**Hand-over note: walking robot for a toy importer**

Yesterday I saw the buyer for a chain of department stores. She needs a battery toy robot for children from four up, to sell before the holidays: it walks, plays a tune and lights its eyes. She wants 200,000 a year.

What she asks for:
- It walks forward by itself on a table or hard floor, both legs visibly swinging, at 1.8 m a minute or more on fresh cells. No remote control.
- A white and blue figure. Two eyes glow in a dark face, and a face guard closes over them by hand. The arms turn right round by hand and stay where they are put. One hand is a claw, the other a toy gun that fires nothing.
- Standing with its arms down, it fits her carton, 220 high x 200 wide x 80 deep inside.
- At most 300 g with cells.
- 3 V from ordinary shop-bought cells, 1.4 W while walking with sound and light, 3 hours a set.
- It doesn't tip over on a 7 degree slope, whichever way it faces and wherever the arms point.
- Children hold a leg while it walks. That must not break or overheat anything, nor may a cell put in backwards.
- EN 71 and EN 62115, with drops from 850 mm. The cells come out only with a tool, and whatever fastens the cover stays with it. Indoor use.

Price aim: 4 US dollars ex works, packed, without cells.

For whoever takes this on: we are a mid-sized toy maker with a tool room, moulding and assembly lines. Suppliers nearby do die casting, springs, circuit boards, turned parts, vacuum forming, spraying, stamping, wire forming, cold heading, rubber, sewing and printing.

# The design

## What the brief asks in numbers

- Weight: 300 g is 3 N. A drop from 850 mm brings 0.3 x 9.81 x 0.85 = 2.5 J.
- Energy: 1.4 W for 3 h is 4.2 Wh. At 3 V the current is about 0.5 A, so the cells must give 1.5 Ah.
- Walking: I allow 1 N of drag at the floor, a third of the weight.
- Abuse: a held foot, a reversed cell, a thumb on the face.

## Walking without balancing

| Question | Option | Result |
|---|---|---|
| How it walks | Driven wheels, still legs | Legs don't swing: out |
| | Stepping, one foot in the air | Feet stand 24.5 mm from the middle and end 5 mm short of it, so the body must sway at each step: a second motion |
| | **Shuffling on one-way rollers** | Both feet stay down |
| Leg | Rigid from hip to sole | At 17° one end of the 33 mm wheelbase lifts 9.5 mm |
| | **Knee with a levelling link** | Sole stays level |
| Cells | Two AAA | About 1.2 Ah: under 1.5 |
| | Two AA, upright behind the waist | Their mass lies behind the rear axle |
| | **Two AA across the upper back** | Centres 14.4 mm back, rear axle at 15.4 |
| Reduction | Worm | Passes perhaps 30 % |
| | **Crown wheel and three spur stages** | About 65 % |

The thigh is 27 mm between hip and knee and swings asin(5.2/18) = 16.8° each way. The stroke is 2 x 27 x sin 16.8° = 15.6 mm. Pawls lock the rollers of the foot that moves back, and the other foot rolls on. With 20 ratchet teeth on a 14 mm wheel, a stroke loses at most 2.2 mm. Two strokes give about 26 mm a crank turn after play.

The feet are 64 mm long. Longer feet would stand better, but the 80 mm carton also needs room for packing.

## One motor between two legs

A size 130 motor is 25 mm long and the leg levers are 19.6 mm apart, so it can't lie across between them. It stands upright, shaft down, 8 mm ahead of the middle, and partly balances the cells.

The ratio is 30/8 x 3 x 3 x 3.2 = 108. At 8,500 rpm the cranks turn at 79 rpm. Torque there is 0.7 mN m x 108 x 0.65 = 49 mN m.

A foot pushing 1 N asks 27 mN m at the hip. The crank sees at most 5.2/12.8 = 0.41 of that, 11 mN m. Raising the body 1.2 mm adds about 2 mN m on average. The rest covers friction in levers, pivots and rollers.

The crown wheel idles on the output shaft, which keeps the case short. Both shaft flats face one way, so two identical cranks end up half a turn apart.

## When a child holds the leg

On sagging cells the stalled motor would still give the crank about 0.16 N m. A fuse alone would let the teeth take that. So the output gear drives the shaft through three sprung noses in twelve notches, which slip at 0.09 N m. The output teeth then see 0.09/0.008 = 11 N.

At mid-stroke this allows up to 15 N at the foot. At floor level, 57 mm below the knee, that puts 15 x 57/9.6, about 90 N, on the levelling link. Its 3 mm cross pin overhangs the pelvis by 8.3 mm: 90 x 8.3/2.65 = 280 MPa. I therefore take a hardened shaft there.

## Hands, face and guard

An O-ring of 1.5 mm cord, squeezed to about 1.15 behind each shoulder socket, holds the arm. The guard's cheeks are moulded 0.4 mm too close on each side and rub on the ears. A chin block and a lug behind the head stop it 90° apart. Trim sits on pegs and is solvent bonded.

## Materials and processes at 200,000 a year

| Pieces | Material | Process |
|---|---|---|
| Body, head, arm and leg shells, door, gear case | ABS | Injection moulding |
| Face guard, button, gems, caps, blade, claw, cannon | Blue ABS | Injection moulding |
| Waist shield | ABS | Moulded, sprayed silver |
| Visor | Smoked PC | Injection moulding |
| Gears, clutch hub, cranks, levers, links, rollers, pawls | Acetal | Injection moulding |
| Tyres | TPE | Injection moulding |
| Output shaft | Steel C10C | Cold heading, plated |
| Contact plates | Steel DC01 | Stamping, plated |
| Contact springs | Spring steel | Coiling, plated |
| Two boards | FR4 | Etched, soldered |

At this volume tools are cheap per piece and minutes of labour aren't. Shells are mostly 1.5 mm thick and split where both halves draw straight, with about 1° of draft. Even the ledges for the door hooks need no slide, because the core reaches them through the bay floor. Only the face guard needs slides, for its ear holes. ABS takes knocks and solvent; acetal runs dry on steel.

Bought parts: motor, 28 mm speaker, slide switch, two green LEDs, pins, O-rings, twenty identical 2.2 x 8 tapping screws, and the door's M2 screw with its insert and washer.

## Supply and wires

Lips in the bay stand 0.7 mm ahead of the plates. The 1.0 mm pip of an AA cell reaches a plus plate; a reversed cell's flat end doesn't. A MOSFET also blocks reversed cells. The supply has a 0.75 A resettable fuse, the motor its own of 0.5 A. These three aren't in the board's model yet. Ten soldered wires join everything. Two go up the neck; none enters a limb, so none bends in use.

## Assembly and service

1. Close each shin round rollers, pawls, thigh and link.
2. Press the pins into the right half of the gear case, add gears and motor, and close it.
3. Fit cranks and levers, then screw on the legs.
4. Close arms and head; spring the face guard on.
5. Fit contacts, switch and speaker in the rear of the torso, lay in drive, head, wired board and arms, and screw on the front.
6. Fit cells and door.

With the door and cells out, four screws open the torso. Replacing a motor means soldering, because plugs would cost more than they save here.

## Check against the brief

- **Carton:** met with the feet side by side; 183 x 142 x 64 mm in 220 x 200 x 80. Stopped at full stride, it is almost 80 mm deep, so it must be packed in mid-stroke.
- **Mass, 300 g:** estimated at about 250 g, above my own budget of 216; to be weighed.
- **Speed, 1.8 m/min:** 26 mm x 79 = 2.05 m/min calculated; tyre slip to be tested.
- **White and blue, swinging legs, claw, gun, face guard over the eyes, arms that turn right round:** met.
- **Glowing eyes, tune:** LEDs, speaker and boards have their places; the circuits are still to be laid out.
- **Arms and guard stay put:** to be tested.
- **3 V:** met, 2 x 1.5. **1.4 W and 3 hours:** not shown. Motor 0.3 to 0.45 A, sound 0.11 and eyes 0.04 make 1.35 to 1.8 W; above 0.32 A the motor needs less friction or another winding. To be tested; AA cells have little to spare.
- **7° slope:** estimated at 8 to 9° backward with both arms straight back, the worst pose; to be tested.
- **Held leg:** to be tested. The clutch protects mid-stroke. At the crank's dead centres a forced leg can't slip it, and the lever carries the load alone, an estimated 50 N at the foot. A child can pull harder, so lever and key must be strengthened. A slipping clutch may not trip the fuse, so the motor's temperature must be worked out.
- **Reversed cell:** blocked by the lips; the MOSFET is still to be laid out. To be tested.
- **Tool-only door, captive screw:** met; the screw's 4.2 mm washer can't pass the door's 2.4 mm hole.
- **850 mm drops, EN 71, EN 62115:** to be tested.
- **4 dollars:** not costed. One motor, one size of tapping screw, shared left and right drive parts, soldered wires and a single painted piece serve it.
- **200,000 a year, before the holidays:** not shown; cavities and tool times are to be planned.

Still open: the soles ride 0.6 mm up, so the robot rocks back 3° before the heels catch it. Play in hips, knees and links lets the torso nod by up to an estimated 3°. The slope angle must be worked out with both; under 7°, pivots need less play or heels must sit lower. With all bore play taken up, the gears' contact ratio falls to about 1.2, still above 1.

design.py (build123d, millimetres) builds the pieces and their assembly, and ends with product, the parts list, where each made piece names the folder of its shop programs. Its other words: bodies: what moves as one, the first standing still; joins: how the copies of a body hold; joints: a tree, each at 0 in the pose drawn; holds_by: the pair that keeps a setting, or hand, or load; flexible: thin and springy; stops: copies that meet at the end of a range; loops: pins that close a linkage; couples: gears, screws, belts and cables; followers: pushed along until they touch; rolls: how it runs on the floor; springs: their two ends; cables: drawn only; order: each copy with the way it comes from, and how far; show: about six seconds of the product at work; along: threaded on before the wire is fixed; yearly: how many are made in a year; spec: the ratings, loads, sizes and flows of such a product; drives: what moves each axis. Part 1 of 3:

FILE: design.py
"""Walking toy robot with lit eyes and music, 182 mm tall.

Each shell is drawn as it lies in its mould: the parting is the XY plane and the outside is toward +Z.
Its form is (skin, core, pegs): what the cavity shapes, what the core takes out, and what stands past the parting.
Heights are from the floor; arms, head and thighs are drawn about their own axes. Left and right are the robot's.
"""
import math
from bisect import bisect
from functools import cache
from itertools import accumulate

from build123d import *


# ---- mouldings and fastenings
WALL = 1.5
DRAFT, LEAST_DRAFT, SHUT_OFF = 1.0, 0.6, 3  # degrees; the last where steel shuts on steel
FRONT, REAR = 0, 1
OUTER, INNER = 0, 1
SCREW_D, SCREW_L, SCREW_HEAD_D, SCREW_HEAD_H = 2.2, 8, 4.2, 1.8  # tapping screw
PILOT_D, CLEAR_D, POST_D = 1.8, 2.6, 4.4
WELL_D, WELL_BOSS_D = 4.6, 6.8
PEG_D, PEG_L, PEG_POST_D, SOCKET_POST_D = 2.0, 2.5, 3.6, 4.3
PRESS, PIN_PRESS = 0.06, 0.02  # tight fits on steel, on the diameter: in acetal, and in ABS, which bears less strain
PUSH, SLIP, RUN = 0.06, 0.1, 0.25  # fits with play, on the diameter

# ---- axes
HIP_Y, HIP_Z, THIGH_L, LEG_X = -8, 84, 27, 24.5
KNEE_Z = HIP_Z - THIGH_L
LINK_BACK, LINK_DOWN = 9.6, 6  # the levelling link lies this far behind and below the thigh
CRANK_Z, CRANK_R = 102, 5.2
HIP_SWING = math.degrees(math.asin(CRANK_R / (CRANK_Z - HIP_Z)))
SHOULDER_Z, ARM_FORWARD = 135, 3
EAR_Z, MASK_TRAVEL, MASK_DIP = 162, 90, 5  # lowered, the mask's front edge dips this many degrees below level

# ---- torso; rows are (height, from, to, depth in front, depth behind, fullness in front, fullness behind)
TORSO_TOP, BACK_Y = 146.3, 15.5
CHEST = tuple((z, -w, w, f, b, n, 3.5) for z, w, f, b, n in (
    (99, 17.3, 24.4, BACK_Y, 2.4), (104, 17.7, 24.5, BACK_Y, 2.4), (108, 21, 24.9, BACK_Y, 2.3), (113, 25.2, 25.5, BACK_Y, 2.2),
    (118, 27.6, 26, BACK_Y, 2.2), (126, 27.2, 26.2, BACK_Y, 2.3), (134, 25.4, 25, BACK_Y, 2.3), (140, 22.4, 22.3, 15, 2.4),
    (144, 18.8, 17.8, 13.5, 2.5), (TORSO_TOP, 14.5, 11.5, 10.5, 2.5)))
BELT_LOW, BELT_STEP, BELT_TOP = 95.4, 101, 103.7
BELT = ((BELT_LOW, -19.4, 19.4, 26, 16.5, 2.4, 4.6), (BELT_TOP, -18.5, 18.5, 25.7, 16.4, 2.4, 4.6))
SKIRT = ((BELT_LOW - 0.2, -20.7, 20.7, 26.7, 17.4, 2.5, 4.6), (BELT_STEP, -19.5, 19.5, 26.4, 17, 2.5, 4.6))
PELVIS_X, PELVIS_BACK = 16.2, 15
PELVIS = ((-PELVIS_X, 99.8), (-PELVIS_X, 75.2, 1.5), (0, 66.6, 28), (PELVIS_X, 75.2, 1.5), (PELVIS_X, 99.8))
# facets of the pelvis: (height, depth at the side, half width of the panel, depth there, depth at the ridge)
PELVIS_FACETS = ((66, 6, 5.2, 8.5, 9.5), (74, 12, 6.6, 15.4, 16.6), (82, 14.8, 8.3, 21, 22.5), (90, 15.6, 9.8, 23.6, 24.8), (101, 16, 10.8, 23.9, 25.2))
SOCKET_X = 29.1  # face of the shoulder socket
SOCKET = ((12, 0), (12.2, 7.6), (21, 15.6, 22), (SOCKET_X - 0.5, 18, 0.8), (SOCKET_X, 0))
BREASTPLATE = ((0, 104.6), (3, 104.9, 2), (6, 107.2, 2), (8, 111, 3), (14, 114.5, 8), (22.6, 121, 5), (24.2, 128.5, 8), (21.8, 136.5, 6), (18, 141, 1),
               (7.6, 133.4, 1), (9.6, 125.4, 2), (6, 118.6, 2), (4.2, 113, 0.6), (0, 113))
BOSS_PLATE = ((0, 114.2), (3.2, 114.2, 0.6), (4.8, 119.2, 2), (8.2, 125.5, 2), (6.2, 133.2, 1), (0, 134.6))
RELIEF = 0.7
BUTTON_Z, BUTTON_D, BUTTON_Y, BUTTON_H = 125.2, 9.4, 27.3, 2.8
GEM = ((11.6, 132, 0.7), (12, 124.9, 0.7), (19.1, 128.8, 0.7), (16.8, 134.6, 0.7))
GEM_PEG, GEM_Y, GEM_SLOPE, GEM_T = (15, 130), 24.4, (0.42, 0.16), 1.2
SHIELD = ((0, 81.6, 0.5), (9.6, 92.6, 5), (9.6, 100.6, 0.8), (-9.6, 100.6, 0.8), (-9.6, 92.6, 5))
BADGE = ((0, 92.6, 1), (4, 97, 3), (4, 100.2, 0.4), (-4, 100.2, 0.4), (-4, 97, 3))
CHEVRON = ((0, 95.2), (2.3, 99.5), (0, 98.7), (-2.3, 99.5))
SHIELD_R, SHIELD_APEX, SHIELD_T, SHIELD_PEGS = 35, (98, 27.3), 1.1, ((-4.5, 92), (4.5, 92))
TORSO_SCREWS = ((-13.6, 139.4), (13.6, 139.4), (-16, 109.3), (16, 109.3))
TORSO_PEGS = ((-16.2, 99.5), (16.2, 99.5))
STUB_D, STUB_FLANGE_D, STUB_BORE = 8, 11, 5
RING_CORD, RING_GAP = 1.5, 1.15  # an O-ring behind each socket's face gives the arm its friction
FLANGE_X = SOCKET_X - WALL - 0.15 - RING_GAP
NECK_W, NECK_H, NECK_FLANGE = 12, 4.2, 1.4

# ---- the back; two IEC LR6 (AA) cells
PACK_X, PACK_LOW, PACK_TOP, PACK_Y = 28.4, 113, 145.7, 23.4
BAY_X, BAY_LOW, BAY_TOP, BAY_FLOOR, FLOOR_T = 26.8, 114.6, 144.1, 7.2, 1.3
CELL_D, CELL_L, CELL_PITCH = 14.3, 50.3, 14.7
BAY_Z, CELL_Y = (BAY_LOW + BAY_TOP) / 2, BAY_FLOOR + CELL_D / 2
CELL_Z = (BAY_Z - CELL_PITCH / 2, BAY_Z + CELL_PITCH / 2)
DOOR_T, DOOR_SCREW, HOOK_X, HOOK_W, LEDGE = 1.4, (7, 110), 21, 5, 1.2
DOOR_LUG_D, DOOR_SCREW_D, DOOR_SCREW_L, INSERT_D, INSERT_L = 7, 2, 8, 3, 4  # a machine screw in a brass insert
KEEPER_D, KEEPER_T, KEEPER_ROOM = 4.2, 0.5, 3.8  # a washer grips the screw's thread under the door, and keeps it there when undone
INSERT_Y = PACK_Y - DOOR_T - KEEPER_ROOM
CONTACT_T, CONTACT_W, CONTACT_H, TAB_W, TAB_L, TAB_OFF, TAB_BEND = 0.4, 11.4, 11, 2, 4, 4, 0.3
LIP_PROUD, LIP_GAP = 0.7, 9.6  # lips hold each plate's edges; the 1.0 pip of an LR6 cell reaches between them, its flat end doesn't
SPRING_D, SPRING_WIRE, SPRING_FREE = 4.4, 0.4, 4.7
SPRING_L = 2 * BAY_X - 2 * CONTACT_T - CELL_L
SWITCH_AT, SWITCH_Y, SWITCH_SIZE, SWITCH_TRAVEL, SWITCH_PITCH = (-5, 108.2), 10, (8.5, 3.7, 3.5), 2, 2.5
SPEAKER_Z, SPEAKER_Y, GRILLE_D = 88, 12.6, 2.3
SPEAKER_D = 28  # outside diameter
SPEAKER_H = 5  # depth over all
SPEAKER_RIM = 2  # width of the gasket on the rim
SPEAKER_RIM_H = 0.6  # gasket thickness
SPEAKER_TRAY = 2.6  # basket depth, rim to floor
SPEAKER_FLOOR = 22  # diameter of the basket's floor
SPEAKER_CUP = 13.5  # magnet cup diameter
SPEAKER_VENT = 2.2  # vents in the floor
BOARD_X, BOARD_Z, BOARD_L, BOARD_W, BOARD_T = -15, 125.2, 20, 23, 1.0
LEAD_HOLE, LED_PITCH, WIRE_D = 0.9, 2.54, 0.8
BOARD_PADS = {"cell +": (6.4, 9.3), "cell -": (7.8, 6.4), "motor +": (7.8, 3.6), "motor -": (7.8, 0.6), "eyes +": (7.8, -5.1), "eyes -": (7.8, -7.6),
              "switch in": (-7.8, 6), "switch out": (-7.8, 3.5), "speaker +": (-7.8, 1), "speaker -": (-7.8, -1.5)}

# ---- head, about the ears
NECK_LOW = TORSO_TOP + 0.1 - EAR_Z
SKULL = tuple((z, -w, w, f, b, 2.1, 2.1) for z, w, f, b in (
    (NECK_LOW, 9.8, 9.6, 10), (-12.5, 11.8, 10, 13.2), (-8, 14.3, 13.2, 16.2), (-3, 15.5, 15.8, 17.5), (2, 15.6, 16.3, 17.6), (7, 14.5, 15.2, 16.3),
    (12, 11.6, 11.8, 12.9), (15, 7.8, 7.8, 8.6), (16.5, 3.4, 3.4, 3.8)))
FACE = tuple((z, -17, 17, f, f, n, n) for z, f, n in ((-14, 18.6, 2.1), (-6, 18.1, 2.2), (0, 18.5, 2.4), (6, 17.6, 2.4), (11, 15.1, 2.5), (15, 11.2, 2.6), (17, 8, 2.6)))
BEZEL = ((0, -11.8), (9, -11.4, 2), (12.9, -6.4, 4), (14, 0, 6), (13.7, 5.2, 2), (10.4, 11.2, 5), (5.6, 14.3, 5), (0, 14.7))
WINDOW = ((0, -3.5), (2.9, -3.5, 0.5), (3.9, -6.7, 0.5), (9, -5, 4), (12, 0.5, 7), (11.6, 6, 6), (7.8, 11.4, 6), (3.4, 12.8, 0.4), (3.4, 11.4, 0.4), (0, 11.4))
CHIN = ((0, -10.9), (4.3, -10.9, 0.5), (2.7, -3.7, 0.5), (0, -3.7))
CHIN_TOP, CHIN_Y, CREST_W, CREST_R = -3.7, 20.4, 6.4, 18.7
EAR_X, EAR_BOSS_D, EAR_PIN_D, EAR_END = 17.4, 11, 8.2, 20.4
HEAD_SCREW, HEAD_PEGS = (0, -9), ((0, 13.8), (10.2, -7.2))
VISOR_PEGS, VISOR_SUNK, VISOR_T = ((-5, -7.8), (5, -7.8)), 0.4, 1.2
# four posts of the head's rear half back the visor on flat lands: (place, depth of the land)
VISOR_POSTS, VISOR_POST_D, VISOR_LAND_D = tuple(((s * x, y), z) for x, y, z in ((5.6, 9.7, 10.6), (6.5, -4.6, 13.1)) for s in (1, -1)), 3, 2
EYE_Z, EYE_PITCH, EYE_BOARD, EYE_PADS = 2.5, 11, (20, 10), ((-8, -3.2), (-5.2, -3.2))
MASK_DOME = ((0, 20.8, 0), (6, 20.2, 12), (11.5, 18.1, 31), (15.6, 14.4, 54), (17.9, 9.6, 74), (18.7, 5, 86))  # (across, radius, slope)
CHEEK_X = EAR_X - 0.4  # the mask's cheeks spring out and rub on the ear bosses; drawn as moulded, 0.4 into them
MASK_T, MASK_X, MASK_RING_D, MASK_HALF, MASK_EDGE = 1.4, 19, 13.2, 48, 5.6
MASK_NOTCH, MASK_LINE, MASK_LINE_DEPTH = (11.5, 7.6), (10.8, 18.5, 29), 0.3  # half widths at the edge and at the top; a panel line on each side

# ---- arms, about the shoulder: X outward, Y up the arm
ARM_X = SOCKET_X + 0.3
DRUM = ((ARM_X, 0), (ARM_X + 0.5, 19, 1.2), (41.4, 21.8, 14), (52, 13.6, 2), (52.8, 0))
ARMOUR_CUT, ARMOUR_LEAN, ARMOUR_EDGE = (44.3, 0), 27, 2  # the slanted outer face
ARMOUR_BAND = ((26, 0), (27, 17.9), (32, 18.8), (32.3, 26), (60, 26), (61, 0))  # the armour steps down to a band next to the torso
HUB_AT, HUB_D = (43, -2.6), 21
UPPER_ARM = ((-23, 42.6, 57, 8, 8, 2.3, 2.3), (-16, 42, 56.4, 7.8, 7.8, 2.3, 2.3), (-10, 39, 54, 7.6, 7.6, 2.3, 2.3),
             (-3, 36, 50.4, 7.2, 7.2, 2.3, 2.3), (6, 34.5, 46.2, 6.4, 6.4, 2.3, 2.3))
ELBOW, FOREARM_OUT = (49, -17.8), 10
FOREARM = ((0, 0), (0.6, 9.7, 1.2), (3, 10.8), (3.2, 12.2, 0.6), (19.6, 18, 44), (34.2, 14.5, 0.8), (35, 0))
FOREARM_ROOM, FOREARM_WALL = ((0, 0), (0.6, 8.8, 3), (5.4, 13, 4), *FOREARM[-3:]), 1.3
COLLAR_RIB, COLLAR_RIB_W = ((0.7, 0), (0.8, 10.3, 0.4), (3.8, 11.8), (4, 0)), 1.4  # four ribs stand on the collar at the elbow
ELBOW_BOSS_S, ELBOW_BOSS_D, ELBOW_BOSS_R, ELBOW_CAP_D, ELBOW_CAP_H = 21, 8.4, 18.3, 6, 0.35
WRIST = {"cannon": (43.6, 13.2), "claw": (40.4, 14.4)}  # length to the end of the cuff, its radius
ARM_SCREW, ARM_PEG, FOREARM_SCREW_S, FOREARM_PEG_S = (37.5, 9), (35.3, -5.5), 22, 15
CAP = ((32.7, 26), (33.7, 7.4, 6.5), (46.7, 7.4, 6.5), (47.7, 26))
CAP_CROWN, CAP_PEGS, CAP_PEG_D = ((31.5, 20.9), (40.2, 22.6), (48.4, 17.6)), (36.8, 42), 2.6
BLADE = ((0, -3.6), (4, -3.6, 0.5), (4, -8.6), (5.1, -9, 0.4), (5.1, -19, 6), (3.8, -33.4, 1), (2.3, -37.2, 0.5), (0, -37.2))
BLADE_RIDGE = ((0, -22.6), (2.3, -22.6, 0.5), (2.9, -24, 0.5), (2.6, -33, 0.5), (1.6, -36, 0.4), (0, -36))
BLADE_TOP = ((2, 0), (2.2, 13.2), (8.4, 15.6), (9.4, 16.8, 1), (18, 19.1, 3), (22, 17.7, 2), (38.4, 15.6), (38.6, 0))
BLADE_OUT, BLADE_PEGS = 3.6, (10.5, 30)
CANNON_D, CANNON_L, CANNON_DISH_D, CANNON_DISH = 19, 8.9, 15.4, 0.8
BARRELS, BARREL_D, BARREL_L, BARREL_R = 5, 3.3, 4.6, 5.1
CANNON_FLANGE_D, CANNON_FLANGE_T, CANNON_FLATS = 21.4, 1.4, 19.6
PALM = ((-9.6, -0.2), (11, -0.2), (12.2, -8, 2), (10.4, -14.2, 1), (6, -14.2, 1), (0, -6.4, 1), (-9.6, -5.4, 1))
THUMB = ((-10.2, -2, 1), (-4, -2, 1), (-5, -9.5, 1), (-3.2, -15, 1), (-7, -18.4, 1.5), (-11.2, -13.6, 1.5), (-9.4, -8.5, 1))
FINGER = ((8, -11), (12, -11, 1), (11.4, -17.4, 1.5), (6.6, -22, 1.5), (0.6, -24, 1), (-0.4, -21, 1), (4.6, -19, 1), (7.8, -16, 1))
LONG_FINGER = ((7.6, -10), (12.6, -10, 1), (11.9, -17.8, 1.5), (6.9, -22.6, 1.5), (-5.2, -26, 1), (-5.8, -23.2, 1), (4.3, -18.7, 1), (7.4, -15.8, 1))
PALM_H, THUMB_H, FINGER_H, KNUCKLE, KNUCKLE_D = 9, 5.5, (8.4, 4.2), (9.2, -11), 6
THUMB_TIP, FINGER_PIVOT, FINGER_PIVOT_D = ((-8.7, -9.8, 0.5), (-5.6, -10.6, 0.5), (-4.1, -14.8, 0.5), (-7, -17.3, 0.8), (-10.3, -13.5, 0.8)), (9.3, -16.7), 2.4
FINGER_LINES = (((6, -15.2), (13.4, -18.6)), ((3.4, -17.2), (7.8, -24)), ((-1.9, -20), (-0.4, -26.6)))
PALM_LINES, LINE_W, LINE_DEPTH = (((3.2, 0.4), (4.2, -6.2)), ((4, -5.9), (7.6, -9.2)), ((-3.2, 0.4), (-3.6, -6.8))), 0.5, 0.3
CLAW_NECK, CLAW_NECK_H, CLAW_PEGS = 12, 5, ((-7.2, -13.8), (6.4, -5.6))

# ---- legs: X backward, Y up; rows are (height, front, back, width outward, width inward, fullness outward, fullness inward)
THIGH = ((-26.5, -12.2, 13.4, 10.2, 12.2, 2.7, 2.7), (-21, -13.4, 15, 10.6, 13.2, 2.7, 2.7), (-17.5, -13, 15.7, 10.5, 12.6, 2.7, 2.7),
         (-12, -11.6, 16.4, 10.2, 7.9, 2.7, 3.4), (-6, -8.6, 16.9, 10, 7.7, 2.4, 4), (1, -5.2, 15.8, 9.4, 7.7, 2.2, 4), (5.5, -3.8, 12.4, 8, 7.5, 2.2, 3.6),
         (8.4, -2, 8.6, 5.8, 6, 2.4, 3), (9.7, 0.6, 5, 2.8, 3, 2.2, 2.2))
THIGH_HEM = ((-20, 15), (-20, -24.4), (-7.4, -24.4, 0.5), (-4.6, -19.6, 5), (5, -19.6, 4), (7, -21.4, 1), (20, -20), (20, 15))
THIGH_PAD = ((3, -18, 3.9), (11, -18, 3.9), (11, 3, 3.9), (3, 3, 3.9))
TONGUE = ((-9.6, -21), (-9.6, -29, 2.5), (-3, -32.4, 5), (4, -31.4, 3.6), (4, -15.6), (-7.6, -15.6))
HIP_WELL_D, TONGUE_H, KNEE_POST_D, THIGH_PEGS = 5.8, 4.8, 5, ((-6.2, -13), (9.2, 4.2))
SHIN_TOP, SOLE_Z = 53.6, 0.6  # the sole lies close to the floor, so the heel catches the robot when it rocks back on its rollers
SHIN = ((9, -13, 22, 17.5, 13.4, 2.5, 2.7), (22, -14.6, 22.4, 19.2, 13.5, 2.5, 2.7), (31, -14, 21.4, 19, 13.4, 2.4, 2.7), (38, -14, 18, 16, 13.2, 2.4, 2.7),
        (43.5, -15.6, 12.4, 12.8, 13, 2.5, 2.7), (49, -18.6, 8, 11.3, 12.8, 2.6, 2.7), (SHIN_TOP - 0.3, -19.8, 6.8, 11, 12.6, 2.7, 2.7))
KNEE_LIP = ((50, -20.4, 8.4, 11.9, 13.4, 2.7, 2.7), (SHIN_TOP, -21.2, 7.6, 11.8, 13.4, 2.7, 2.7))
SHOE = ((SOLE_Z, -35.6, 26, 20.2, 18.4, 2.5, 2.5), (6, -36.4, 26.4, 20.7, 18.9, 2.5, 2.5), (11, -35.2, 26, 20.4, 18.6, 2.5, 2.5), (15, -32.8, 24, 18.6, 17, 2.5, 2.5),
        (19, -29.2, 17, 15.8, 14.6, 2.5, 2.5), (23, -24.4, 9, 12.6, 11.8, 2.4, 2.4), (26.5, -19.6, 2, 9, 8.6, 2.3, 2.3), (29.4, -14.4, -3, 4.6, 4.6, 2.2, 2.2))
TOE_CAP = ((-42, SOLE_Z + 0.6), (32, SOLE_Z + 0.6), (32, 7), (-7.6, 7, 0.5), (-11, 12.4, 4), (-17.4, 12.6, 1), (-21, 20, 8), (-28, 25), (-42, 25))
TOE_BAND = ((-30, 4), (31, 4), (31, 13.2), (-4, 13.2, 3), (-9, 17.6, 4), (-14, 18, 2), (-17, 24, 6), (-23, 28.4), (-30, 22))
INSTEP = ((-18.6, 25), (-16.6, 32.6, 1.5), (-12.4, 33.6), (-12.4, 25))
INSTEP_H, TOE_CAP_T, TOE_GROOVE, TOE_GROOVE_Z = 5.2, 0.7, 0.55, (10.2, 17.8)
TOE_GROOVES = ((2.8, -35.3, -33.3, -30.2), (8.7, -33, -30.6, -26.6))  # from the seam; the far wall below, in the middle and above
KNEE_BARREL_D, KNEE_DISC_D, KNEE_DISC_X = 11.6, 13.4, (13.6, 16.3)
ANKLE, ANKLE_D, ANKLE_X = (4.5, 22.7), 18, (21.8, 16.4)
SHIN_SCREWS = ((-27, 13.4), (13, 35.4))
WHEEL_Y, WHEEL_D, WHEEL_W, AXLE_D, AXLE_L = (-17.6, 15.4), 14, 16, 2, 26
TYRE_SEAT_D, TYRE_W, RATCHET_D, RATCHET_W, RATCHET_TEETH, RATCHET_DEPTH = 10.6, 3.2, 13, 8, 20, 0.9
PAWL_R, PAWL_CLOCK, PAWL_BITE, PAWL_T, PAWL_EYE_D, PIVOT_D = 11.6, (52, 90), 50, 3, 5.2, 2.5
PAWL_LIFT, PAWL_STOP, PAWL_STOP_D = 12, (-3.62, 5.84), 2.4  # the stop pin meets the pawl's back here, at that lift
LINK_T, LINK_W, LINK_EYE_D, LINK_LEAD, LINK_PIN_D, LINK_PIN_L, SHIN_PIN_L = 4, 3, 5.8, 0.6, 3, 56, 12
LINK_PLAY, KNEE_PLAY = 0.1, 0.15  # close, as the torso pitches by the play of links, hips and knees
LINK_GUIDE = (12.9, -7.6)  # the end of a rib behind the link's upper eye

# ---- gear case, module 0.5: 8 to 30, 10 to 30, 10 to 30, 10 to 32
MODULE, SHIFT, BACKLASH, DEDENDUM, ROOT_R = 0.5, 0.3, 0.04, 1.3, 0.15
PINION_TEETH, CROWN_TEETH, SMALL_TEETH, WHEEL_TEETH, OUTPUT_TEETH = 8, 30, 10, 30, 32
ADDENDUM = {PINION_TEETH: 0.95, SMALL_TEETH: 1, WHEEL_TEETH: 1.1, OUTPUT_TEETH: 1.1}  # in modules
IDLER_CENTRES = MODULE * (SMALL_TEETH + WHEEL_TEETH) / 2  # under load the play of the bores adds up to 0.18; the contact ratio is then 1.2
OUTPUT_CENTRES = MODULE * (SMALL_TEETH + OUTPUT_TEETH) / 2
IDLER_LEAN = 26  # the first cluster lies this many degrees ahead of straight below the crank
CASE_X, CASE_WALL, GEAR_PIN_D, GEAR_PIN_L = 7.8, 1.2, 2, 16
CASE_ROOM = CASE_X - CASE_WALL
CASE = ((-20.3, 115, 1), (-20.3, 104, 6), (-22.6, 90.4, 9), (-13.4, 75.2, 3), (5, 75.2, 3), (7.6, 91.6, 9), (5.4, 103.6, 6), (5.4, 115, 1))
CASE_SCREWS, CASE_PEGS = ((2, 109.4), (-11, 78.6)), ((-17.6, 109.6),)
WIRE_ROOF = (-12, 3.2, 112.1, 113.3)
SHAFT_D, SHAFT_FLAT, GEAR_RUN, PIN_SEAT = 2.5, 0.75, 0.1, 3  # the flats lie this far from the axis
PINION_L, PINION_PRESS, LEAD_IN = 5.6, 0.04, 0.3
MOTOR_D, MOTOR_FLATS, MOTOR_L, MOTOR_CAP, MOTOR_BOSS_D, MOTOR_SHAFT_D, MOTOR_TAB = 20.1, 15.1, 25, 5, 6.1, 2, 6.6  # size 130
MOTOR_Z, MOTOR_SHAFT_L, TRUNNION_Z, TRUNNION_D, CRADLE_X, STRAP_W, STRAP_LIP = 114.5, 9, 126, 4, 8.9, 9, 3.6
CROWN_TIP, CROWN_ROOT, CROWN_T = -1.65, -2.8, 1.5  # from the motor's axis
CROWN_TOOTH = ((7.3, 0.17, 0.5), (8.2, 0.1, 0.76))  # a face gear's tooth: (radius, half width at the tip, at the root)
CLUSTERS = ((-1.2, 1.4, 3.7), (0.8, 1.6, 5.6))  # (place, width of the wheel, width over all)
CROWN_END, THRUST = 0.25, 0.15
OUTPUT_X, OUTPUT_W, OUTPUT_WEB, OUTPUT_HUB_D = 3, 3.1, 0.8, 4  # it ends 0.5 from the wall, which leaves room for its gate mark
# The slip clutch: three sprung noses of a hub on the shaft lie in notches inside the output gear, and jump by 0.09 N m, or by about 0.06 the other way
CLUTCH_X, CLUTCH_R, CLUTCH_NOTCHES, NOTCH_DEPTH, NOTCH_FLANKS, CLUTCH_SLIPS = OUTPUT_X + OUTPUT_WEB + 0.1, 5.6, 12, 0.4, (65, 15), 0.09
CLUTCH_W, CLUTCH_ARMS, CLUTCH_ARM_R, CLUTCH_ARM_SPAN, CLUTCH_SPOKE, CLUTCH_FILLET = 2.4, 3, 5.4, 90, 1.7, 0.5
CLUTCH_ARM_T, NOSE_SPAN = (1.8, 1.2, 0.8), (-4, 6)  # an arm at its spoke, half way and at its end; the degrees that its nose takes up
CRANK_X, CRANK_D, CRANK_T, CRANK_HUB_D, CRANK_PIN_D = CASE_X + 0.2, 15, 1.6, 5, 3
SHAFT_L, CRANK_STOP = 2 * (CRANK_X + CRANK_T), CRANK_X - CASE_WALL
LEVER_X, LEVER_T, HUB_SEAT_D, KEY_D, KEY_FLATS, HIP_PIN_D, HIP_PIN_L = 9.8, 2, 7, 6.6, 4.4, 2.5, 35
LEVER = ((0, -4.6), (4.6, -4.6, 4.4), (6, 9, 20), (6, 17.6, 6), (3.7, 22.2, 4), (3.7, 27.4, 2.6), (0, 27.4))
LEVER_HUB_D, LEVER_EDGE = 9, 1
THIGH_FACE = 7.7  # the thigh's flat inner face, from its seam


def tan(degrees):
    return math.tan(math.radians(degrees))


def polar(origin, distance, degrees):
    return origin[0] + distance * math.cos(math.radians(degrees)), origin[1] + distance * math.sin(math.radians(degrees))


def both_sides(half):
    """A symmetric outline from its right half, which starts and ends on the middle line; an end that makes no corner there is dropped."""
    start, end = ([point] if point[1] != beside[1] else [] for point, beside in (half[:2], half[:-3:-1]))
    return (*start, *half[1:-1], *end, *((-p[0], *p[1:]) for p in half[-2:0:-1]))


def rect(x0, x1, y0, y1, r=0):
    return (x0, y0, r), (x1, y0, r), (x1, y1, r), (x0, y1, r)


def outline(corners, grow=0.0, on_axis=False):
    """A face through corners (x, y, radius), grown all round."""
    spots, count = [Vector(c[0], c[1]) for c in corners], len(corners)
    hand = math.copysign(1, sum(spots[k - 1].cross(spots[k]).Z for k in range(count)))
    ends = []
    for k, corner in enumerate(corners):
        a, b = (spots[k] - spots[k - 1]).normalized(), (spots[(k + 1) % count] - spots[k]).normalized()
        turn = a.cross(b).Z
        grow_a, grow_b = (0 if on_axis and k == edge else grow for edge in (0, count - 1))
        spot = spots[k] + (a * grow_b - b * grow_a) * (hand / turn)
        radius = max(corner[2] + grow * math.copysign(1, turn * hand), 0.2) if len(corner) > 2 and corner[2] else 0
        half = math.acos(a.dot(b)) / 2
        ends.append((spot - a * radius * math.tan(half), spot + (b - a).normalized() * radius * (1 / math.cos(half) - 1), spot + b * radius * math.tan(half), radius))
    edges = []
    for k, (start, middle, end, radius) in enumerate(ends):
        edges.append(Edge.make_line(ends[k - 1][2], start))
        if radius:
            edges.append(Edge.make_three_point_arc(start, middle, end))
    return Face(Wire(edges))


def prism(corners, top, bottom=-1.0, grow=0.0, draft=DRAFT, true_at=0.0):
    """An outline drawn along Z with draft: it narrows upward, and has its sizes at the height true_at."""
    return Solid.make_loft([Pos(0, 0, z) * outline(corners, grow - (z - true_at) * tan(draft)).outer_wire() for z in (bottom, top)], ruled=True)


def rod(at, d, start, end, draft=0.0):
    """A round along Z, d across at start, that narrows toward end by its draft."""
    plane = Plane((at[0], at[1], start), x_dir=(0.6, 0.8, 0), z_dir=(0, 0, end - start))
    if not draft:
        return Solid.make_cylinder(d / 2, abs(end - start), plane)
    return Solid.make_cone(d / 2, d / 2 - abs(end - start) * tan(draft), abs(end - start), plane)


def core_pin(at, d, start, end, true_at):
    """A round with the least draft, narrowing toward end, that is d across at the height true_at."""
    return rod(at, d + 2 * abs(true_at - start) * tan(LEAST_DRAFT), start, end, LEAST_DRAFT)


def pin_seat(at, d, fit, start, end):
    """A hole for a steel pin of that size: a wider way in from below the parting, a cone, and a plain seat from start to end."""
    wide, way_in = d + fit + SLIP, start - SLIP / 2 / tan(5)
    return core_pin(at, wide, -3, way_in, way_in).fuse(rod(at, wide, way_in, start, 5), rod(at, d + fit, start, end)).clean()


def turned(profile, at=(0, 0), heading=0.0, grow=0.0):
    """A profile of (length, radius, corner radius) revolved about an axis that lies in the parting."""
    section = Rot(-90, 0, 0) * outline((profile[0], (profile[0][0], 0.5), *profile[1:-1], (profile[-1][0], 0.5), profile[-1]), grow, on_axis=True)
    return Pos(*at) * Rot(0, 0, heading) * Solid.revolve(section, 360, Axis.X)


def stub(start, end, d, at=(0, 0), heading=0.0, edge=0.0):
    """A round that lies in the parting; its ends are crowned 3 degrees for draft."""
    crown = d / 2 * tan(3)
    return turned(((start - crown, 0), (start, d / 2, edge), (end, d / 2, edge), (end + crown, 0)), at, heading)


def eased(rows, count):
    """Rows at even steps, on curves that pass through the given ones and never overshoot them."""
    steps = [math.hypot(b[0] - a[0], max(abs(v - u) for u, v in zip(a[1:5], b[1:5]))) for a, b in zip(rows, rows[1:])]
    rates = [[(v - u) / h for u, v in zip(a, b)] for a, b, h in zip(rows, rows[1:], steps)]
    slopes = [rates[0], *([2 * p * q / (p + q) if p * q > 0 else 0 for p, q in zip(a, b)] for a, b in zip(rates, rates[1:])), rates[-1]]
    run, out = [0, *accumulate(steps)], []
    for i in range(count):
        s = i * run[-1] / (count - 1)
        k = min(bisect(run, s), len(steps)) - 1
        t, h = (s - run[k]) / steps[k], steps[k]
        out.append([(1 + 2 * t) * (1 - t) ** 2 * a + t * (1 - t) ** 2 * h * p + t * t * (3 - 2 * t) * b + t * t * (t - 1) * h * q
                    for a, b, p, q in zip(rows[k], rows[k + 1], slopes[k], slopes[k + 1])])
    return out


def inset(rows, wall):
    """The rows of the room that lies a wall inside; a negative wall gives a layer outside."""
    fine, way, out = eased(rows, 400), math.copysign(1, wall), []
    low, high = rows[0][0] + max(wall, 0), rows[-1][0] - max(wall, 0)
    for row in [[low, *fine[0][1:]], *(r for r in fine[::10] if low + 0.2 < r[0] < high - 0.2), [high, *fine[-1][1:]]]:
        near = [(r, math.sqrt(max(wall ** 2 - (r[0] - row[0]) ** 2, 0))) for r in fine if abs(r[0] - row[0]) <= abs(wall) + 1e-9]
        moved = [side * way * min(side * way * r[i] - reach for r, reach in near) for i, side in ((1, -1), (2, 1), (3, 1), (4, 1))]
        out.append((row[0], *moved, *min(fine, key=lambda r: abs(r[0] - row[0]))[5:]))
    return out


@cache
def body(rows, side, wall=0.0):
    """One side of a smooth body, lofted along Y through arches that stand on the parting; fullness 2 is an ellipse, 5 nearly square."""
    count = 2 if len(rows) == 2 else 2 * len(rows)
    stations, sink, arches = eased(inset(rows, wall) if wall else rows, count), 0.3 + 0.1 * wall, []
    for k, (y, x0, x1, *rest) in enumerate(stations):
        high, full = rest[side], (8 * 2 ** (-1 / rest[2 + side]) - 4) / 3
        lean, flat, middle = full * high * tan(1.5 * DRAFT), full * (x1 - x0) / 2, (x0 + x1) / 2
        tilt = tan(0.7 * DRAFT) * (1 - 2 * k / (count - 1))  # draft on the end faces
        poles = [Vector(x, y + z * tilt, z) for x, z in ((x0, -sink), (x0 + lean, full * high), (middle - flat, high), (middle + flat, high), (x1 - lean, full * high), (x1, -sink))]
        arches.append(Wire([Edge.make_bspline(poles, [0, 0, 0, 0, 0.5, 0.5, 1, 1, 1, 1], 3), Edge.make_line(poles[-1], poles[0])]))
    return Solid.make_loft(arches, ruled=count == 2)


def raised(corners, rows, side, height, at):
    """A plate of that outline which follows a body and stands a height proud of it."""
    return body(rows, side, -height) & prism(corners, 32, 0.6, true_at=at)


def post(at, d=POST_D, bore=0.0, foot=-3.0):
    """A boss that grows from its foot up to the wall, cored down to the wall where it has a bore."""
    boss = rod(at, d, foot, 30, -LEAST_DRAFT)
    return boss - core_pin(at, bore, foot - 1, 31, max(foot, 0)) if bore else boss


def well(at, floor=WALL, d=WELL_D):
    return rod(at, d, floor, 32, -LEAST_DRAFT)


def screw_hole(at, floor=WALL):
    return rod(at, CLEAR_D, -2, floor + 0.4)


def peg(at, d=PEG_D, length=PEG_L, root=0.0):
    """A peg that points down from root, with a lead-in at its tip."""
    with BuildPart() as pin:
        add(rod(at, d, root + 0.6, root - length))
        chamfer(pin.edges().sort_by(Axis.Z)[0], 0.3)
    return pin.part


def moulded(skin, core, pegs=()):
    """The piece that a form gives."""
    with BuildPart() as piece:
        add(skin)
        add(core, mode=Mode.SUBTRACT)
        add(Solid.make_box(400, 400, 50, Plane((-200, -200, -50))), mode=Mode.SUBTRACT)
        if pegs:
            add(list(pegs))
    return piece.part


def mirrored(piece, *planes):
    with BuildPart() as other:
        add(piece)
        for plane in planes:
            mirror(about=plane, mode=Mode.REPLACE)
    return other.part


# ======== torso

def pelvis(side, wall=0.0):
    if side == REAR:  # flat, to seat the speaker
        return prism(PELVIS, PELVIS_BACK - wall, -1 - wall, -wall)
    sections = [Wire.make_polygon([(x, z, y - 1.15 * wall) for x, y in ((-18, -3), (-18, edge - 2), (-w - 0.8, panel - 1.2), (-w, panel), (0, ridge),
                                                                         (w, panel), (w + 0.8, panel - 1.2), (18, edge - 2), (18, -3))])
                for z, edge, w, panel, ridge in eased(PELVIS_FACETS, 8)]
    return Solid.make_loft(sections) & prism(PELVIS, 30, -1 - wall, -wall)


def pelvis_notch(height, depth, d):
    """A notch in both sides of the pelvis, open to the parting, for a round whose middle lies that deep."""
    flare = (depth + 2) * tan(SHUT_OFF)
    mouth = ((-2, height - d / 2 - flare), (depth + d / 2, height - d / 2, d / 2 - 0.1), (depth + d / 2, height + d / 2, d / 2 - 0.1), (-2, height + d / 2 + flare))
    return Rot(0, -90, 0) * prism(mouth, 20, -20, draft=0) & prism(rect(-PELVIS_X - 1, PELVIS_X + 1, height - 9, height + 9), 15, -3, draft=SHUT_OFF)


def shield_ball(above=0.0):
    return Pos(0, SHIELD_APEX[0], SHIELD_APEX[1] - SHIELD_R) * Rot(90, 0, 0) * Rot(0, 0, -90) * Solid.make_sphere(SHIELD_R + above)


def gem_plane(hand, above=0.0):
    return Plane((hand * GEM_PEG[0], GEM_PEG[1], GEM_Y + above), z_dir=(hand * GEM_SLOPE[0], GEM_SLOPE[1], 1))


def gem_block(hand, grow, above):
    return prism([(hand * x, y, r) for x, y, r in GEM], 32, 15, grow, 3, GEM_Y).split(gem_plane(hand, above), Keep.BOTTOM)


def neck(grow=0.0):
    """The square neck of the head, which can't turn in the torso"""
    return prism(rect(-NECK_W / 2, NECK_W / 2, TORSO_TOP - 3, TORSO_TOP + 2), NECK_H + grow, -2, grow, 3)


def door_plan(grow=0.0):
    return rect(-BAY_X - grow, BAY_X + grow, BAY_LOW - grow, BAY_TOP + grow, 0.5 + max(grow, 0))


def contact_holder(hand, rows):
    """The lipped grooves at one end of the bay, for plates that each serve the cells from one height to another"""
    face, top = BAY_X - CONTACT_T - LIP_PROUD, BAY_FLOOR + CONTACT_H
    with BuildPart() as holder:
        add(prism(rect(*sorted((hand * face, hand * (BAY_X + 1))), BAY_LOW - 1, BAY_TOP + 1), top, BAY_FLOOR - 1, draft=0.5, true_at=top))
        for low, high in rows:
            for start, wide in ((face - 1, LIP_GAP), (BAY_X - CONTACT_T - PUSH / 2, CONTACT_W + SLIP)):
                way = rect(*sorted((hand * start, hand * (BAY_X + 2))), low - wide / 2, high + wide / 2)
                add(prism(way, top + 1, BAY_FLOOR - 2, draft=-0.5, true_at=BAY_FLOOR), mode=Mode.SUBTRACT)
    return holder.part.solids()


@cache
def torso_form(side):
    with BuildPart() as skin:
        add(body(CHEST, side))
        add([turned(SOCKET, (0, SHOULDER_Z), heading) for heading in (0, 180)])
        add(body(BELT, side))
        add(body(SKIRT, side))
        add(pelvis(side))
        if side == FRONT:
            add(raised(both_sides(BREASTPLATE), CHEST, side, RELIEF, 22))
            add(raised(both_sides(BOSS_PLATE), CHEST, side, RELIEF + 0.2, 26))
            add([gem_block(hand, 0.6, 0) for hand in (1, -1)])
            add(rod((0, BUTTON_Z), BUTTON_D + 0.4, BUTTON_Y, 23, -DRAFT))
            add(prism(SHIELD, 30, 16, -0.4, true_at=25) & shield_ball())
        else:  # battery pack, screw wells and speaker grille
            add(prism(rect(-PACK_X, PACK_X, PACK_LOW, PACK_TOP, 2.6), PACK_Y, draft=0.5))
            add(rod(DOOR_SCREW, DOOR_LUG_D, PACK_Y - DOOR_T, 12, -DRAFT))
            bay = prism(door_plan(), PACK_Y + 1, BAY_FLOOR, draft=-0.5, true_at=BAY_FLOOR)
            ledges = [prism(rect(x - HOOK_W / 2, x + HOOK_W / 2, BAY_TOP - LEDGE, BAY_TOP + 1), PACK_Y + 2, BAY_FLOOR - 1, true_at=PACK_Y) for x in (-HOOK_X, HOOK_X)]
            holders = *contact_holder(-1, [(z, z) for z in CELL_Z]), *contact_holder(1, [CELL_Z])  # a rib parts the plus plate from the minus plate
            cradle = prism(rect(-HOOK_X, HOOK_X, BAY_Z - 0.5, BAY_Z + 0.5, 0.3), BAY_FLOOR + 3, BAY_FLOOR - 1, true_at=BAY_FLOOR + 3)
            add(bay.cut(*ledges, *holders, cradle), mode=Mode.SUBTRACT)
            add(prism(rect(-BAY_X - 0.1, BAY_X + 0.1, DOOR_SCREW[1] - 5, BAY_LOW + 1), PACK_Y + 1, PACK_Y - DOOR_T, draft=-DRAFT, true_at=PACK_Y - DOOR_T), mode=Mode.SUBTRACT)
            add([well(DOOR_SCREW, INSERT_Y), rod(DOOR_SCREW, INSERT_D, INSERT_Y + 1, INSERT_Y - INSERT_L - 0.5)], mode=Mode.SUBTRACT)
            add([well(at) for at in TORSO_SCREWS], mode=Mode.SUBTRACT)
            grille = [(0, SPEAKER_Z), *(polar((0, SPEAKER_Z), 3.4 * ring, 60 * k / ring) for ring in (1, 2, 3) for k in range(6 * ring))]
            add([rod(at, GRILLE_D, SPEAKER_Y + 0.5, BACK_Y + 3, -DRAFT) for at in grille], mode=Mode.SUBTRACT)
    with BuildPart() as core:
        add(body(CHEST, side, WALL))
        add([turned(SOCKET, (0, SHOULDER_Z), heading, -WALL) for heading in (0, 180)])
        add(body(BELT, side, WALL))
        add(pelvis(side, WALL - 0.1))
        ramp = SOCKET_X - WALL + 0.3  # ramps at the parting and round the bores squeeze the O-rings as the torso closes
        add(prism(rect(-ramp, ramp, SHOULDER_Z - STUB_FLANGE_D / 2 - 1, SHOULDER_Z + STUB_FLANGE_D / 2 + 1), 1.2, -0.6, draft=30))
        if side == REAR:
            add(prism(rect(-32, 32, BAY_LOW - WALL, PACK_TOP), 30, BAY_FLOOR - FLOOR_T, draft=-DRAFT, true_at=BAY_FLOOR), mode=Mode.SUBTRACT)
            add(rod(DOOR_SCREW, DOOR_LUG_D, 12.4, 30, -DRAFT), mode=Mode.SUBTRACT)
            add([prism(rect(x - 2.4, x + 2.4, z, BAY_LOW), 30, BAY_FLOOR - FLOOR_T + 0.3, draft=-DRAFT, true_at=BAY_FLOOR) for x, z in TORSO_SCREWS[2:]], mode=Mode.SUBTRACT)
            add(post((0, SPEAKER_Z), 31, 24, SPEAKER_Y), mode=Mode.SUBTRACT)
            add([post(polar((0, SPEAKER_Z), 15.4, a), 2.4, foot=SPEAKER_Y - 2) for a in (50, 130)], mode=Mode.SUBTRACT)
            switch = rect(SWITCH_AT[0] - 4.35, SWITCH_AT[0] + 4.35, SWITCH_AT[1] - 1.95, SWITCH_AT[1] + 1.95)
            add(prism(switch, 20, SWITCH_Y + 1, 1.1, -DRAFT, SWITCH_Y + 1) - prism(switch, SWITCH_Y + 3.5, SWITCH_Y, draft=0.5, true_at=SWITCH_Y + 3.5), mode=Mode.SUBTRACT)
            add(prism(rect(SWITCH_AT[0] - 2.6, SWITCH_AT[0] + 2.6, SWITCH_AT[1] - 1.3, SWITCH_AT[1] + 1.3, 0.4), BACK_Y + 0.6, SWITCH_Y + 2, draft=SHUT_OFF, true_at=BACK_Y))
            for end in (1, -1):  # grooves for the sound board
                z = BOARD_Z + end * BOARD_L / 2
                guide = prism(rect(BOARD_X - BOARD_T - 1.2, BOARD_X + 1.2, *sorted((z - end, z + 1.4 * end))), 8, 1.9, draft=-DRAFT, true_at=1.9)
                add(guide - prism(rect(BOARD_X - BOARD_T - 0.05, BOARD_X + 0.05, BOARD_Z - BOARD_L / 2 - 0.1, BOARD_Z + BOARD_L / 2 + 0.1), 9, 1, draft=0.5, true_at=6), mode=Mode.SUBTRACT)
            slot = CONTACT_T + RUN, TAB_W + 2 * RUN  # for the contacts' tabs
            add([Solid.make_box(*slot, 5.6, Plane((x, z + TAB_OFF - slot[1] / 2, 2))) for x in (-BAY_X, BAY_X - slot[0]) for z in CELL_Z])
            ledge = PACK_Y - LEDGE  # the core reaches through the bay's floor to form the underside of each ledge
            under = prism(rect(-BAY_X, BAY_X, BAY_Z, BAY_TOP + 0.25), PACK_Y, -3, draft=LEAST_DRAFT, true_at=ledge)
            add([under & prism(rect(x - HOOK_W / 2 - 0.6, x + HOOK_W / 2 + 0.6, BAY_TOP - 1.7, BAY_TOP + 2), ledge, -2.5, draft=SHUT_OFF, true_at=ledge) for x in (-HOOK_X, HOOK_X)])
        # ribs that hold the gear case by its trunnions
        ribs = [prism(rect(x - 0.5, x + 0.5, TRUNNION_Z - 5, TRUNNION_Z + 5), 30, -3, draft=-0.5) for x in (-CRADLE_X - 0.8, CRADLE_X + 0.8)]
        add([rib - stub(-14, 14, TRUNNION_D + SLIP, (0, TRUNNION_Z)) for rib in ribs], mode=Mode.SUBTRACT)
        add([post(at, bore=PILOT_D) if side == FRONT else post(at, WELL_BOSS_D) for at in TORSO_SCREWS], mode=Mode.SUBTRACT)
        add([post(at, SOCKET_POST_D, PEG_D + RUN) if side == FRONT else post(at, PEG_POST_D) for at in TORSO_PEGS], mode=Mode.SUBTRACT)
        bore = (STUB_D + RUN) / 2
        add([turned(((ramp - 1.6, 0), (ramp - 1.2, bore + 1.1), (ramp - 0.1, bore), (SOCKET_X + 0.6, bore), (SOCKET_X + 0.8, 0)), (0, SHOULDER_Z), heading) for heading in (0, 180)])
        add(neck(SLIP / 2))
        if side == FRONT:
            add(pelvis_notch(HIP_Z, -HIP_Y, HUB_SEAT_D + 0.4))
            add([rod(at, PEG_D + SLIP, 18, 28.5) for at in ((0, BUTTON_Z), GEM_PEG, (-GEM_PEG[0], GEM_PEG[1]), *SHIELD_PEGS)])
        else:
            add([screw_hole(at) for at in TORSO_SCREWS])
            low = HIP_Z - LINK_DOWN  # pads and notches carry the link's pin
            add([prism(rect(*sorted((s * (PELVIS_X - 2.5), s * 20)), low - 5, low + 3.4), 16, -3, draft=-DRAFT) for s in (1, -1)], mode=Mode.SUBTRACT)
            add(pelvis_notch(low, HIP_Y + LINK_BACK, LINK_PIN_D + SLIP))
    return skin.part, core.part, [peg(at) for at in TORSO_PEGS] if side == REAR else []


def make_torso_front():
    return moulded(*torso_form(FRONT))


def make_torso_rear():
    return mirrored(moulded(*torso_form(REAR)), Plane.XY)


@cache
def door_form():
    toes = [prism(rect(x - HOOK_W / 2, x + HOOK_W / 2, BAY_TOP - 2.6, BAY_TOP - 0.2, 0.4), 0.1, -1, draft=-DRAFT) for x in (-HOOK_X, HOOK_X)]
    rib = prism(rect(-22, 22, BAY_Z - 0.6, BAY_Z + 0.6, 0.3), 0.1, -2.2, draft=-DRAFT)
    with BuildPart() as skin:
        add(prism(rect(-BAY_X, BAY_X, PACK_LOW + 0.2, BAY_TOP - 0.1, 1), DOOR_T, 0))
        add(rod(DOOR_SCREW, DOOR_LUG_D, 0, DOOR_T, DRAFT))
        add(Pos(DOOR_SCREW[0], 0) * prism(rect(0.1 - DOOR_LUG_D / 2, DOOR_LUG_D / 2 - 0.1, DOOR_SCREW[1], PACK_LOW + 1), DOOR_T, 0))
        add([prism(rect(x - HOOK_W / 2 - 0.3, x + HOOK_W / 2 + 0.3, BAY_TOP - 1.4, BAY_TOP + 1), 2, 0, draft=-DRAFT) for x in (-HOOK_X, HOOK_X)], mode=Mode.SUBTRACT)
        add(toes)
    return skin.part, rod(DOOR_SCREW, DOOR_SCREW_D + 0.4, -1, DOOR_T), [*toes, rib]


def make_battery_door():
    return mirrored(moulded(*door_form()), Plane.XY)

def make_chest_button():
    rim, skirt = BUTTON_D / 2 - 0.05, 0.7
    with BuildPart() as button:
        with BuildSketch(Plane.XZ):
            with BuildLine():
                Polyline((0, BUTTON_H), (0, 0), (BUTTON_D / 2, 0), (rim, skirt))
                TangentArc((0, BUTTON_H), (rim, skirt), tangent=(1, 0))
            make_face()
        revolve(axis=Axis.Z)
        add(peg((0, 0), length=3))
    return button.part


def gem(hand):
    with BuildPart() as stone:
        add(gem_block(hand, 0, GEM_T))
        split(bisect_by=gem_plane(hand))
        chamfer(stone.faces().sort_by(Axis((0, 0, 0), gem_plane(hand).z_dir))[-1].edges(), 0.3)
        add(peg((hand * GEM_PEG[0], GEM_PEG[1]), length=3.4, root=GEM_Y))
    return stone.part


def make_left_gem():
    return gem(1)


def make_right_gem():
    return gem(-1)


@cache
def shield_form():
    with BuildPart() as skin:
        add(prism(SHIELD, 31, 20, true_at=26) & shield_ball(SHIELD_T))
        add(prism(BADGE, 31, 22, true_at=28) & shield_ball(SHIELD_T + 0.5))
        add(prism(CHEVRON, 31, 26, draft=-DRAFT, true_at=28) - shield_ball(SHIELD_T + 0.15), mode=Mode.SUBTRACT)
    with BuildPart() as core:
        add(shield_ball(0.05) & prism(rect(-14, 14, 76, 106), 30, 19))
        add([peg(at, length=3, root=26.6) for at in SHIELD_PEGS], mode=Mode.SUBTRACT)
    return skin.part, core.part, []


def make_waist_shield():
    return moulded(*shield_form())


# ======== head

MASK_RAISED = Rot(MASK_DIP - MASK_HALF - MASK_TRAVEL, 0, 0)


def mask_edge(way):
    """The plane of the mask's front (1) or rear (-1) edge; the mask lies on the side of its normal."""
    normal = Vector(0, way * math.cos(math.radians(MASK_HALF)), math.sin(math.radians(MASK_HALF)))
    return Plane(normal * -MASK_EDGE if way > 0 else normal * -1, x_dir=(1, 0, 0), z_dir=normal)


@cache
def head_form(side):
    ear = ((12, 0), (12.2, EAR_BOSS_D / 2 + 0.6), (EAR_X - 0.1, EAR_BOSS_D / 2, 0.4), (EAR_X, EAR_PIN_D / 2), (EAR_END - 0.3, EAR_PIN_D / 2, 0.5), (EAR_END, 0))
    flange = TORSO_TOP - WALL - 0.15 - EAR_Z
    posts = [rod(at, VISOR_POST_D, 0.1 - land, 30, -LEAST_DRAFT) for at, land in VISOR_POSTS]
    with BuildPart() as skin:
        add(body(SKULL, side))
        add([turned(ear, heading=heading) for heading in (0, 180)])
        add(stub(-6, 6, 2 * CREST_R) & prism(rect(-CREST_W / 2, CREST_W / 2, 11.7 if side == FRONT else 0.5, 22, 0.4), 22, true_at=10))
        add(Pos(0, -EAR_Z) * neck())
        add(prism(rect(-NECK_W / 2 - NECK_FLANGE, NECK_W / 2 + NECK_FLANGE, flange - 1.5, flange), NECK_H + NECK_FLANGE, -1.5))
        if side == FRONT:
            add(body(FACE, side) & prism(both_sides(BEZEL), 24, 0.6, true_at=12))
            add(prism(both_sides(CHIN), CHIN_Y, 14, true_at=CHIN_Y - 0.5))
        else:  # the lug that stops the raised mask
            stop = Plane(Plane.XY.location * MASK_RAISED * mask_edge(-1).location)
            lug = prism(rect(-2.5, 2.5, -4.5, 3, 0.4), 20.4, 14, true_at=20)
            add(lug.mirror(Plane.XY).split(stop, Keep.BOTTOM).mirror(Plane.XY))
            add(well(HEAD_SCREW), mode=Mode.SUBTRACT)
    with BuildPart() as core:
        add(body(SKULL, side, WALL))
        add(prism(rect(-NECK_W / 2 + WALL, NECK_W / 2 - WALL, flange - 2.5, NECK_LOW + 3), NECK_H - WALL, -2, draft=SHUT_OFF))
        add([stub(12, EAR_END - 1.6, EAR_PIN_D - 2 * WALL, heading=heading) for heading in (0, 180)])
        if side == FRONT:
            add(body(FACE, side, WALL) & prism(both_sides(BEZEL), 24, 0.4, -1.1, true_at=12))
            add(prism(both_sides(WINDOW), 21.5, 7, draft=SHUT_OFF, true_at=15) & body(FACE, side, -0.3))
            add([rod(at, PEG_D, 13.4, 24) for at in VISOR_PEGS], mode=Mode.SUBTRACT)
            add(post(HEAD_SCREW, bore=PILOT_D), mode=Mode.SUBTRACT)
            add([post(at, SOCKET_POST_D, PEG_D + RUN) for at in HEAD_PEGS], mode=Mode.SUBTRACT)
        else:
            add([post(HEAD_SCREW, WELL_BOSS_D), post((0, EYE_Z), bore=PILOT_D), *(post(at, PEG_POST_D) for at in HEAD_PEGS), *posts], mode=Mode.SUBTRACT)
            add(screw_hole(HEAD_SCREW))
    pegs = [*(peg(at) for at in HEAD_PEGS), *(pin.split(Plane.XY, Keep.BOTTOM) for pin in posts)]
    return skin.part, core.part, pegs if side == REAR else []


def make_head_front():
    return moulded(*head_form(FRONT))


def make_head_rear():
    return mirrored(moulded(*head_form(REAR)), Plane.XY)


@cache
def visor_form():
    with BuildPart() as skin:
        add(body(FACE, FRONT, VISOR_SUNK) & prism(both_sides(WINDOW), 24, 8, -0.2, true_at=15))
        tabs = [prism(rect(x - 2.1, x + 2.1, y - 1.9, y + 4, 1), 24, 7, true_at=15) for x, y in VISOR_PEGS]
        add([body(FACE, FRONT, WALL + 0.05) & tab for tab in tabs])
    with BuildPart() as core:
        add(body(FACE, FRONT, WALL + VISOR_T))
        add([rod(at, VISOR_LAND_D, land, 20, -DRAFT) for at, land in VISOR_POSTS], mode=Mode.SUBTRACT)
        add([rod(at, PEG_D + SLIP, 16.6, 10, -SHUT_OFF) for at in VISOR_PEGS])
    return skin.part, core.part, []


def make_visor():
    return moulded(*visor_form())


def mask_dome(wall=0.0):
    with BuildPart() as dome:
        with BuildSketch(Plane.XZ.rotated((180, 0, 0))):
            with BuildLine():
                points = [(x - wall * math.sin(math.radians(a)), r - wall * math.cos(math.radians(a))) for x, r, a in MASK_DOME]
                Spline(*((-x, r) for x, r in points[:0:-1]), *points)
                Polyline(points[-1], (points[-1][0], 0), (-points[-1][0], 0), (-points[-1][0], points[-1][1]))
            make_face()
            if not wall:
                x, r, slope = MASK_LINE
                with Locations(*(Pos(s * x, r) * Rot(0, 0, -s * slope) for s in (1, -1))):
                    RegularPolygon(MASK_LINE_DEPTH, 4, mode=Mode.SUBTRACT)
        revolve(axis=Axis.X)
        if wall:
            add(prism(rect(-CHEEK_X, CHEEK_X, -30, 30), 25, -10, draft=LEAST_DRAFT), mode=Mode.INTERSECT)
    return dome.part


@cache
def mask_room():
    """All that the core forms except the inside: the edges and the arched notch. Lowered, the mask covers the eyes, and the notch rests on the chin."""
    (mouth, top), edge = MASK_NOTCH, mask_edge(1)
    depth = MASK_EDGE + CHIN_TOP * math.cos(math.radians(MASK_DIP)) + CHIN_Y * math.sin(math.radians(MASK_DIP))
    with BuildPart() as room:
        add(Solid.make_box(50, 70, 52, Plane((-25, -35, -24))))
        add(Solid.make_box(60, 80, 60, Plane((-30, -40, -28))).split(edge).split(mask_edge(-1)), mode=Mode.SUBTRACT)
        arch = prism(((-mouth, -1), (-top, depth, 9), (top, depth, 9), (mouth, -1)), 30, 10, draft=0)
        add(Plane(edge.origin, x_dir=(1, 0, 0), z_dir=edge.y_dir * -1).location * arch)
    return room.part


def make_mask():
    with BuildPart() as mask:
        add(mask_dome())
        add(mask_room(), mode=Mode.SUBTRACT)
        add([stub(CHEEK_X - 1.1, MASK_X - 0.3, MASK_RING_D, heading=heading, edge=0.5) for heading in (0, 180)])
        add(mask_dome(MASK_T), mode=Mode.SUBTRACT)
        add(stub(-22, 22, EAR_PIN_D + RUN), mode=Mode.SUBTRACT)
    return mask.part


# ======== arms

FOREARM_AT = Pos(*ELBOW) * Rot(0, 0, FOREARM_OUT)  # the forearm hangs along -Y of this frame


def down_forearm(length, across=0.0):
    return polar(polar(ELBOW, length, FOREARM_OUT - 90), across, FOREARM_OUT)


def along_forearm(profile, grow=0.0):
    return turned(profile, ELBOW, FOREARM_OUT - 90, grow)


@cache
def armour(wall=0.0):
    face = Plane((*polar(ARMOUR_CUT, -wall, -ARMOUR_LEAN), 0), z_dir=(*polar((0, 0), 1, -ARMOUR_LEAN), tan(2)))
    with BuildPart() as drum:
        add(turned(DRUM, grow=-wall))
        split(bisect_by=face, keep=Keep.BOTTOM)
        if not wall:
            fillet(drum.faces().filter_by(GeomType.PLANE).edges(), ARMOUR_EDGE)
        add(turned(ARMOUR_BAND, grow=-wall), mode=Mode.INTERSECT)
    return drum.part


def claw_neck(grow=0.0):
    return prism(rect(-CLAW_NECK / 2, CLAW_NECK / 2, -1, 3.2), CLAW_NECK_H + grow, -2, grow, 3)


def wrist_at(hand):
    return FOREARM_AT * Pos(0, -WRIST[hand][0])


@cache
def arm_form(hand, side):
    end, cuff = WRIST[hand]
    screws = (ARM_SCREW, down_forearm(FOREARM_SCREW_S))
    pegs = (ARM_PEG, down_forearm(FOREARM_PEG_S, -11))
    with BuildPart() as skin:
        add(armour())
        add(stub(-2, 0.7, HUB_D, HUB_AT, -ARMOUR_LEAN, 0.4))
        add(body(UPPER_ARM, side))
        add(along_forearm(FOREARM))
        add([along_forearm(COLLAR_RIB) & FOREARM_AT * prism(rect(-wide, wide, -5, 1), high, -1.2, true_at=high) for wide, high in ((COLLAR_RIB_W / 2, 13), (13, COLLAR_RIB_W / 2))])
        add([stub(-reach, reach, d, down_forearm(ELBOW_BOSS_S), FOREARM_OUT, edge)
             for reach, d, edge in ((ELBOW_BOSS_R, ELBOW_BOSS_D, 0.9), (ELBOW_BOSS_R + ELBOW_CAP_H, ELBOW_CAP_D, 0.2))])
        add(stub(33, end - 0.6, 2 * cuff, ELBOW, FOREARM_OUT - 90, 1.4) if hand == "cannon" else
            along_forearm(((32, 0), (32.5, 13), (35.4, 13), (35.7, cuff, 0.7), (end - 0.7, cuff, 0.9), (end, 0))))
        add(stub(FLANGE_X - 0.6, ARM_X + 1, STUB_D))
        add([stub(FLANGE_X - 1.3, FLANGE_X, STUB_FLANGE_D), stub(SOCKET_X + 0.02, ARM_X + 1.2, STUB_FLANGE_D)])
        if side == REAR:
            add([well(at) for at in screws], mode=Mode.SUBTRACT)
    with BuildPart() as core:
        add(armour(WALL))
        add(body(UPPER_ARM, side, WALL))
        add(along_forearm(FOREARM_ROOM, -FOREARM_WALL))
        add(stub(30, end - WALL - 0.6, 23, ELBOW, FOREARM_OUT - 90))
        add(stub(FLANGE_X - 3, ARM_X + 3, STUB_BORE))
        add([stub(15, 24, CAP_PEG_D + SLIP, (x, 0), 90) for x in CAP_PEGS])
        if hand == "cannon":  # a rib behind the cannon's flange, and a pad on its flat
            add(wrist_at(hand) * prism(rect(-8, 8, 1.4, 4.4), 13, CANNON_FLATS / 2 + 0.05, draft=-DRAFT, true_at=10), mode=Mode.SUBTRACT)
            add(wrist_at(hand) * prism(rect(-14, 14, 3.7, 4.8), 16, -3, draft=-LEAST_DRAFT) - stub(end - 8, end, 17, ELBOW, FOREARM_OUT - 90), mode=Mode.SUBTRACT)
            add(stub(end - 3, end + 1, CANNON_D + SLIP, ELBOW, FOREARM_OUT - 90))
            if side == FRONT:
                add([rod(down_forearm(s, BLADE_OUT), PEG_D + SLIP, 8, 16.5) for s in BLADE_PEGS])
        else:
            add(wrist_at(hand) * claw_neck(SLIP / 2))
        if side == FRONT:
            add([*(post(at, bore=PILOT_D) for at in screws), *(post(at, SOCKET_POST_D, PEG_D + RUN) for at in pegs)], mode=Mode.SUBTRACT)
        else:
            add([*(post(at, WELL_BOSS_D) for at in screws), *(post(at, PEG_POST_D) for at in pegs)], mode=Mode.SUBTRACT)
            add([screw_hole(at) for at in screws])
    return skin.part, core.part, [peg(at) for at in pegs] if side == REAR else []


def make_left_arm_front():
    return moulded(*arm_form("claw", FRONT))
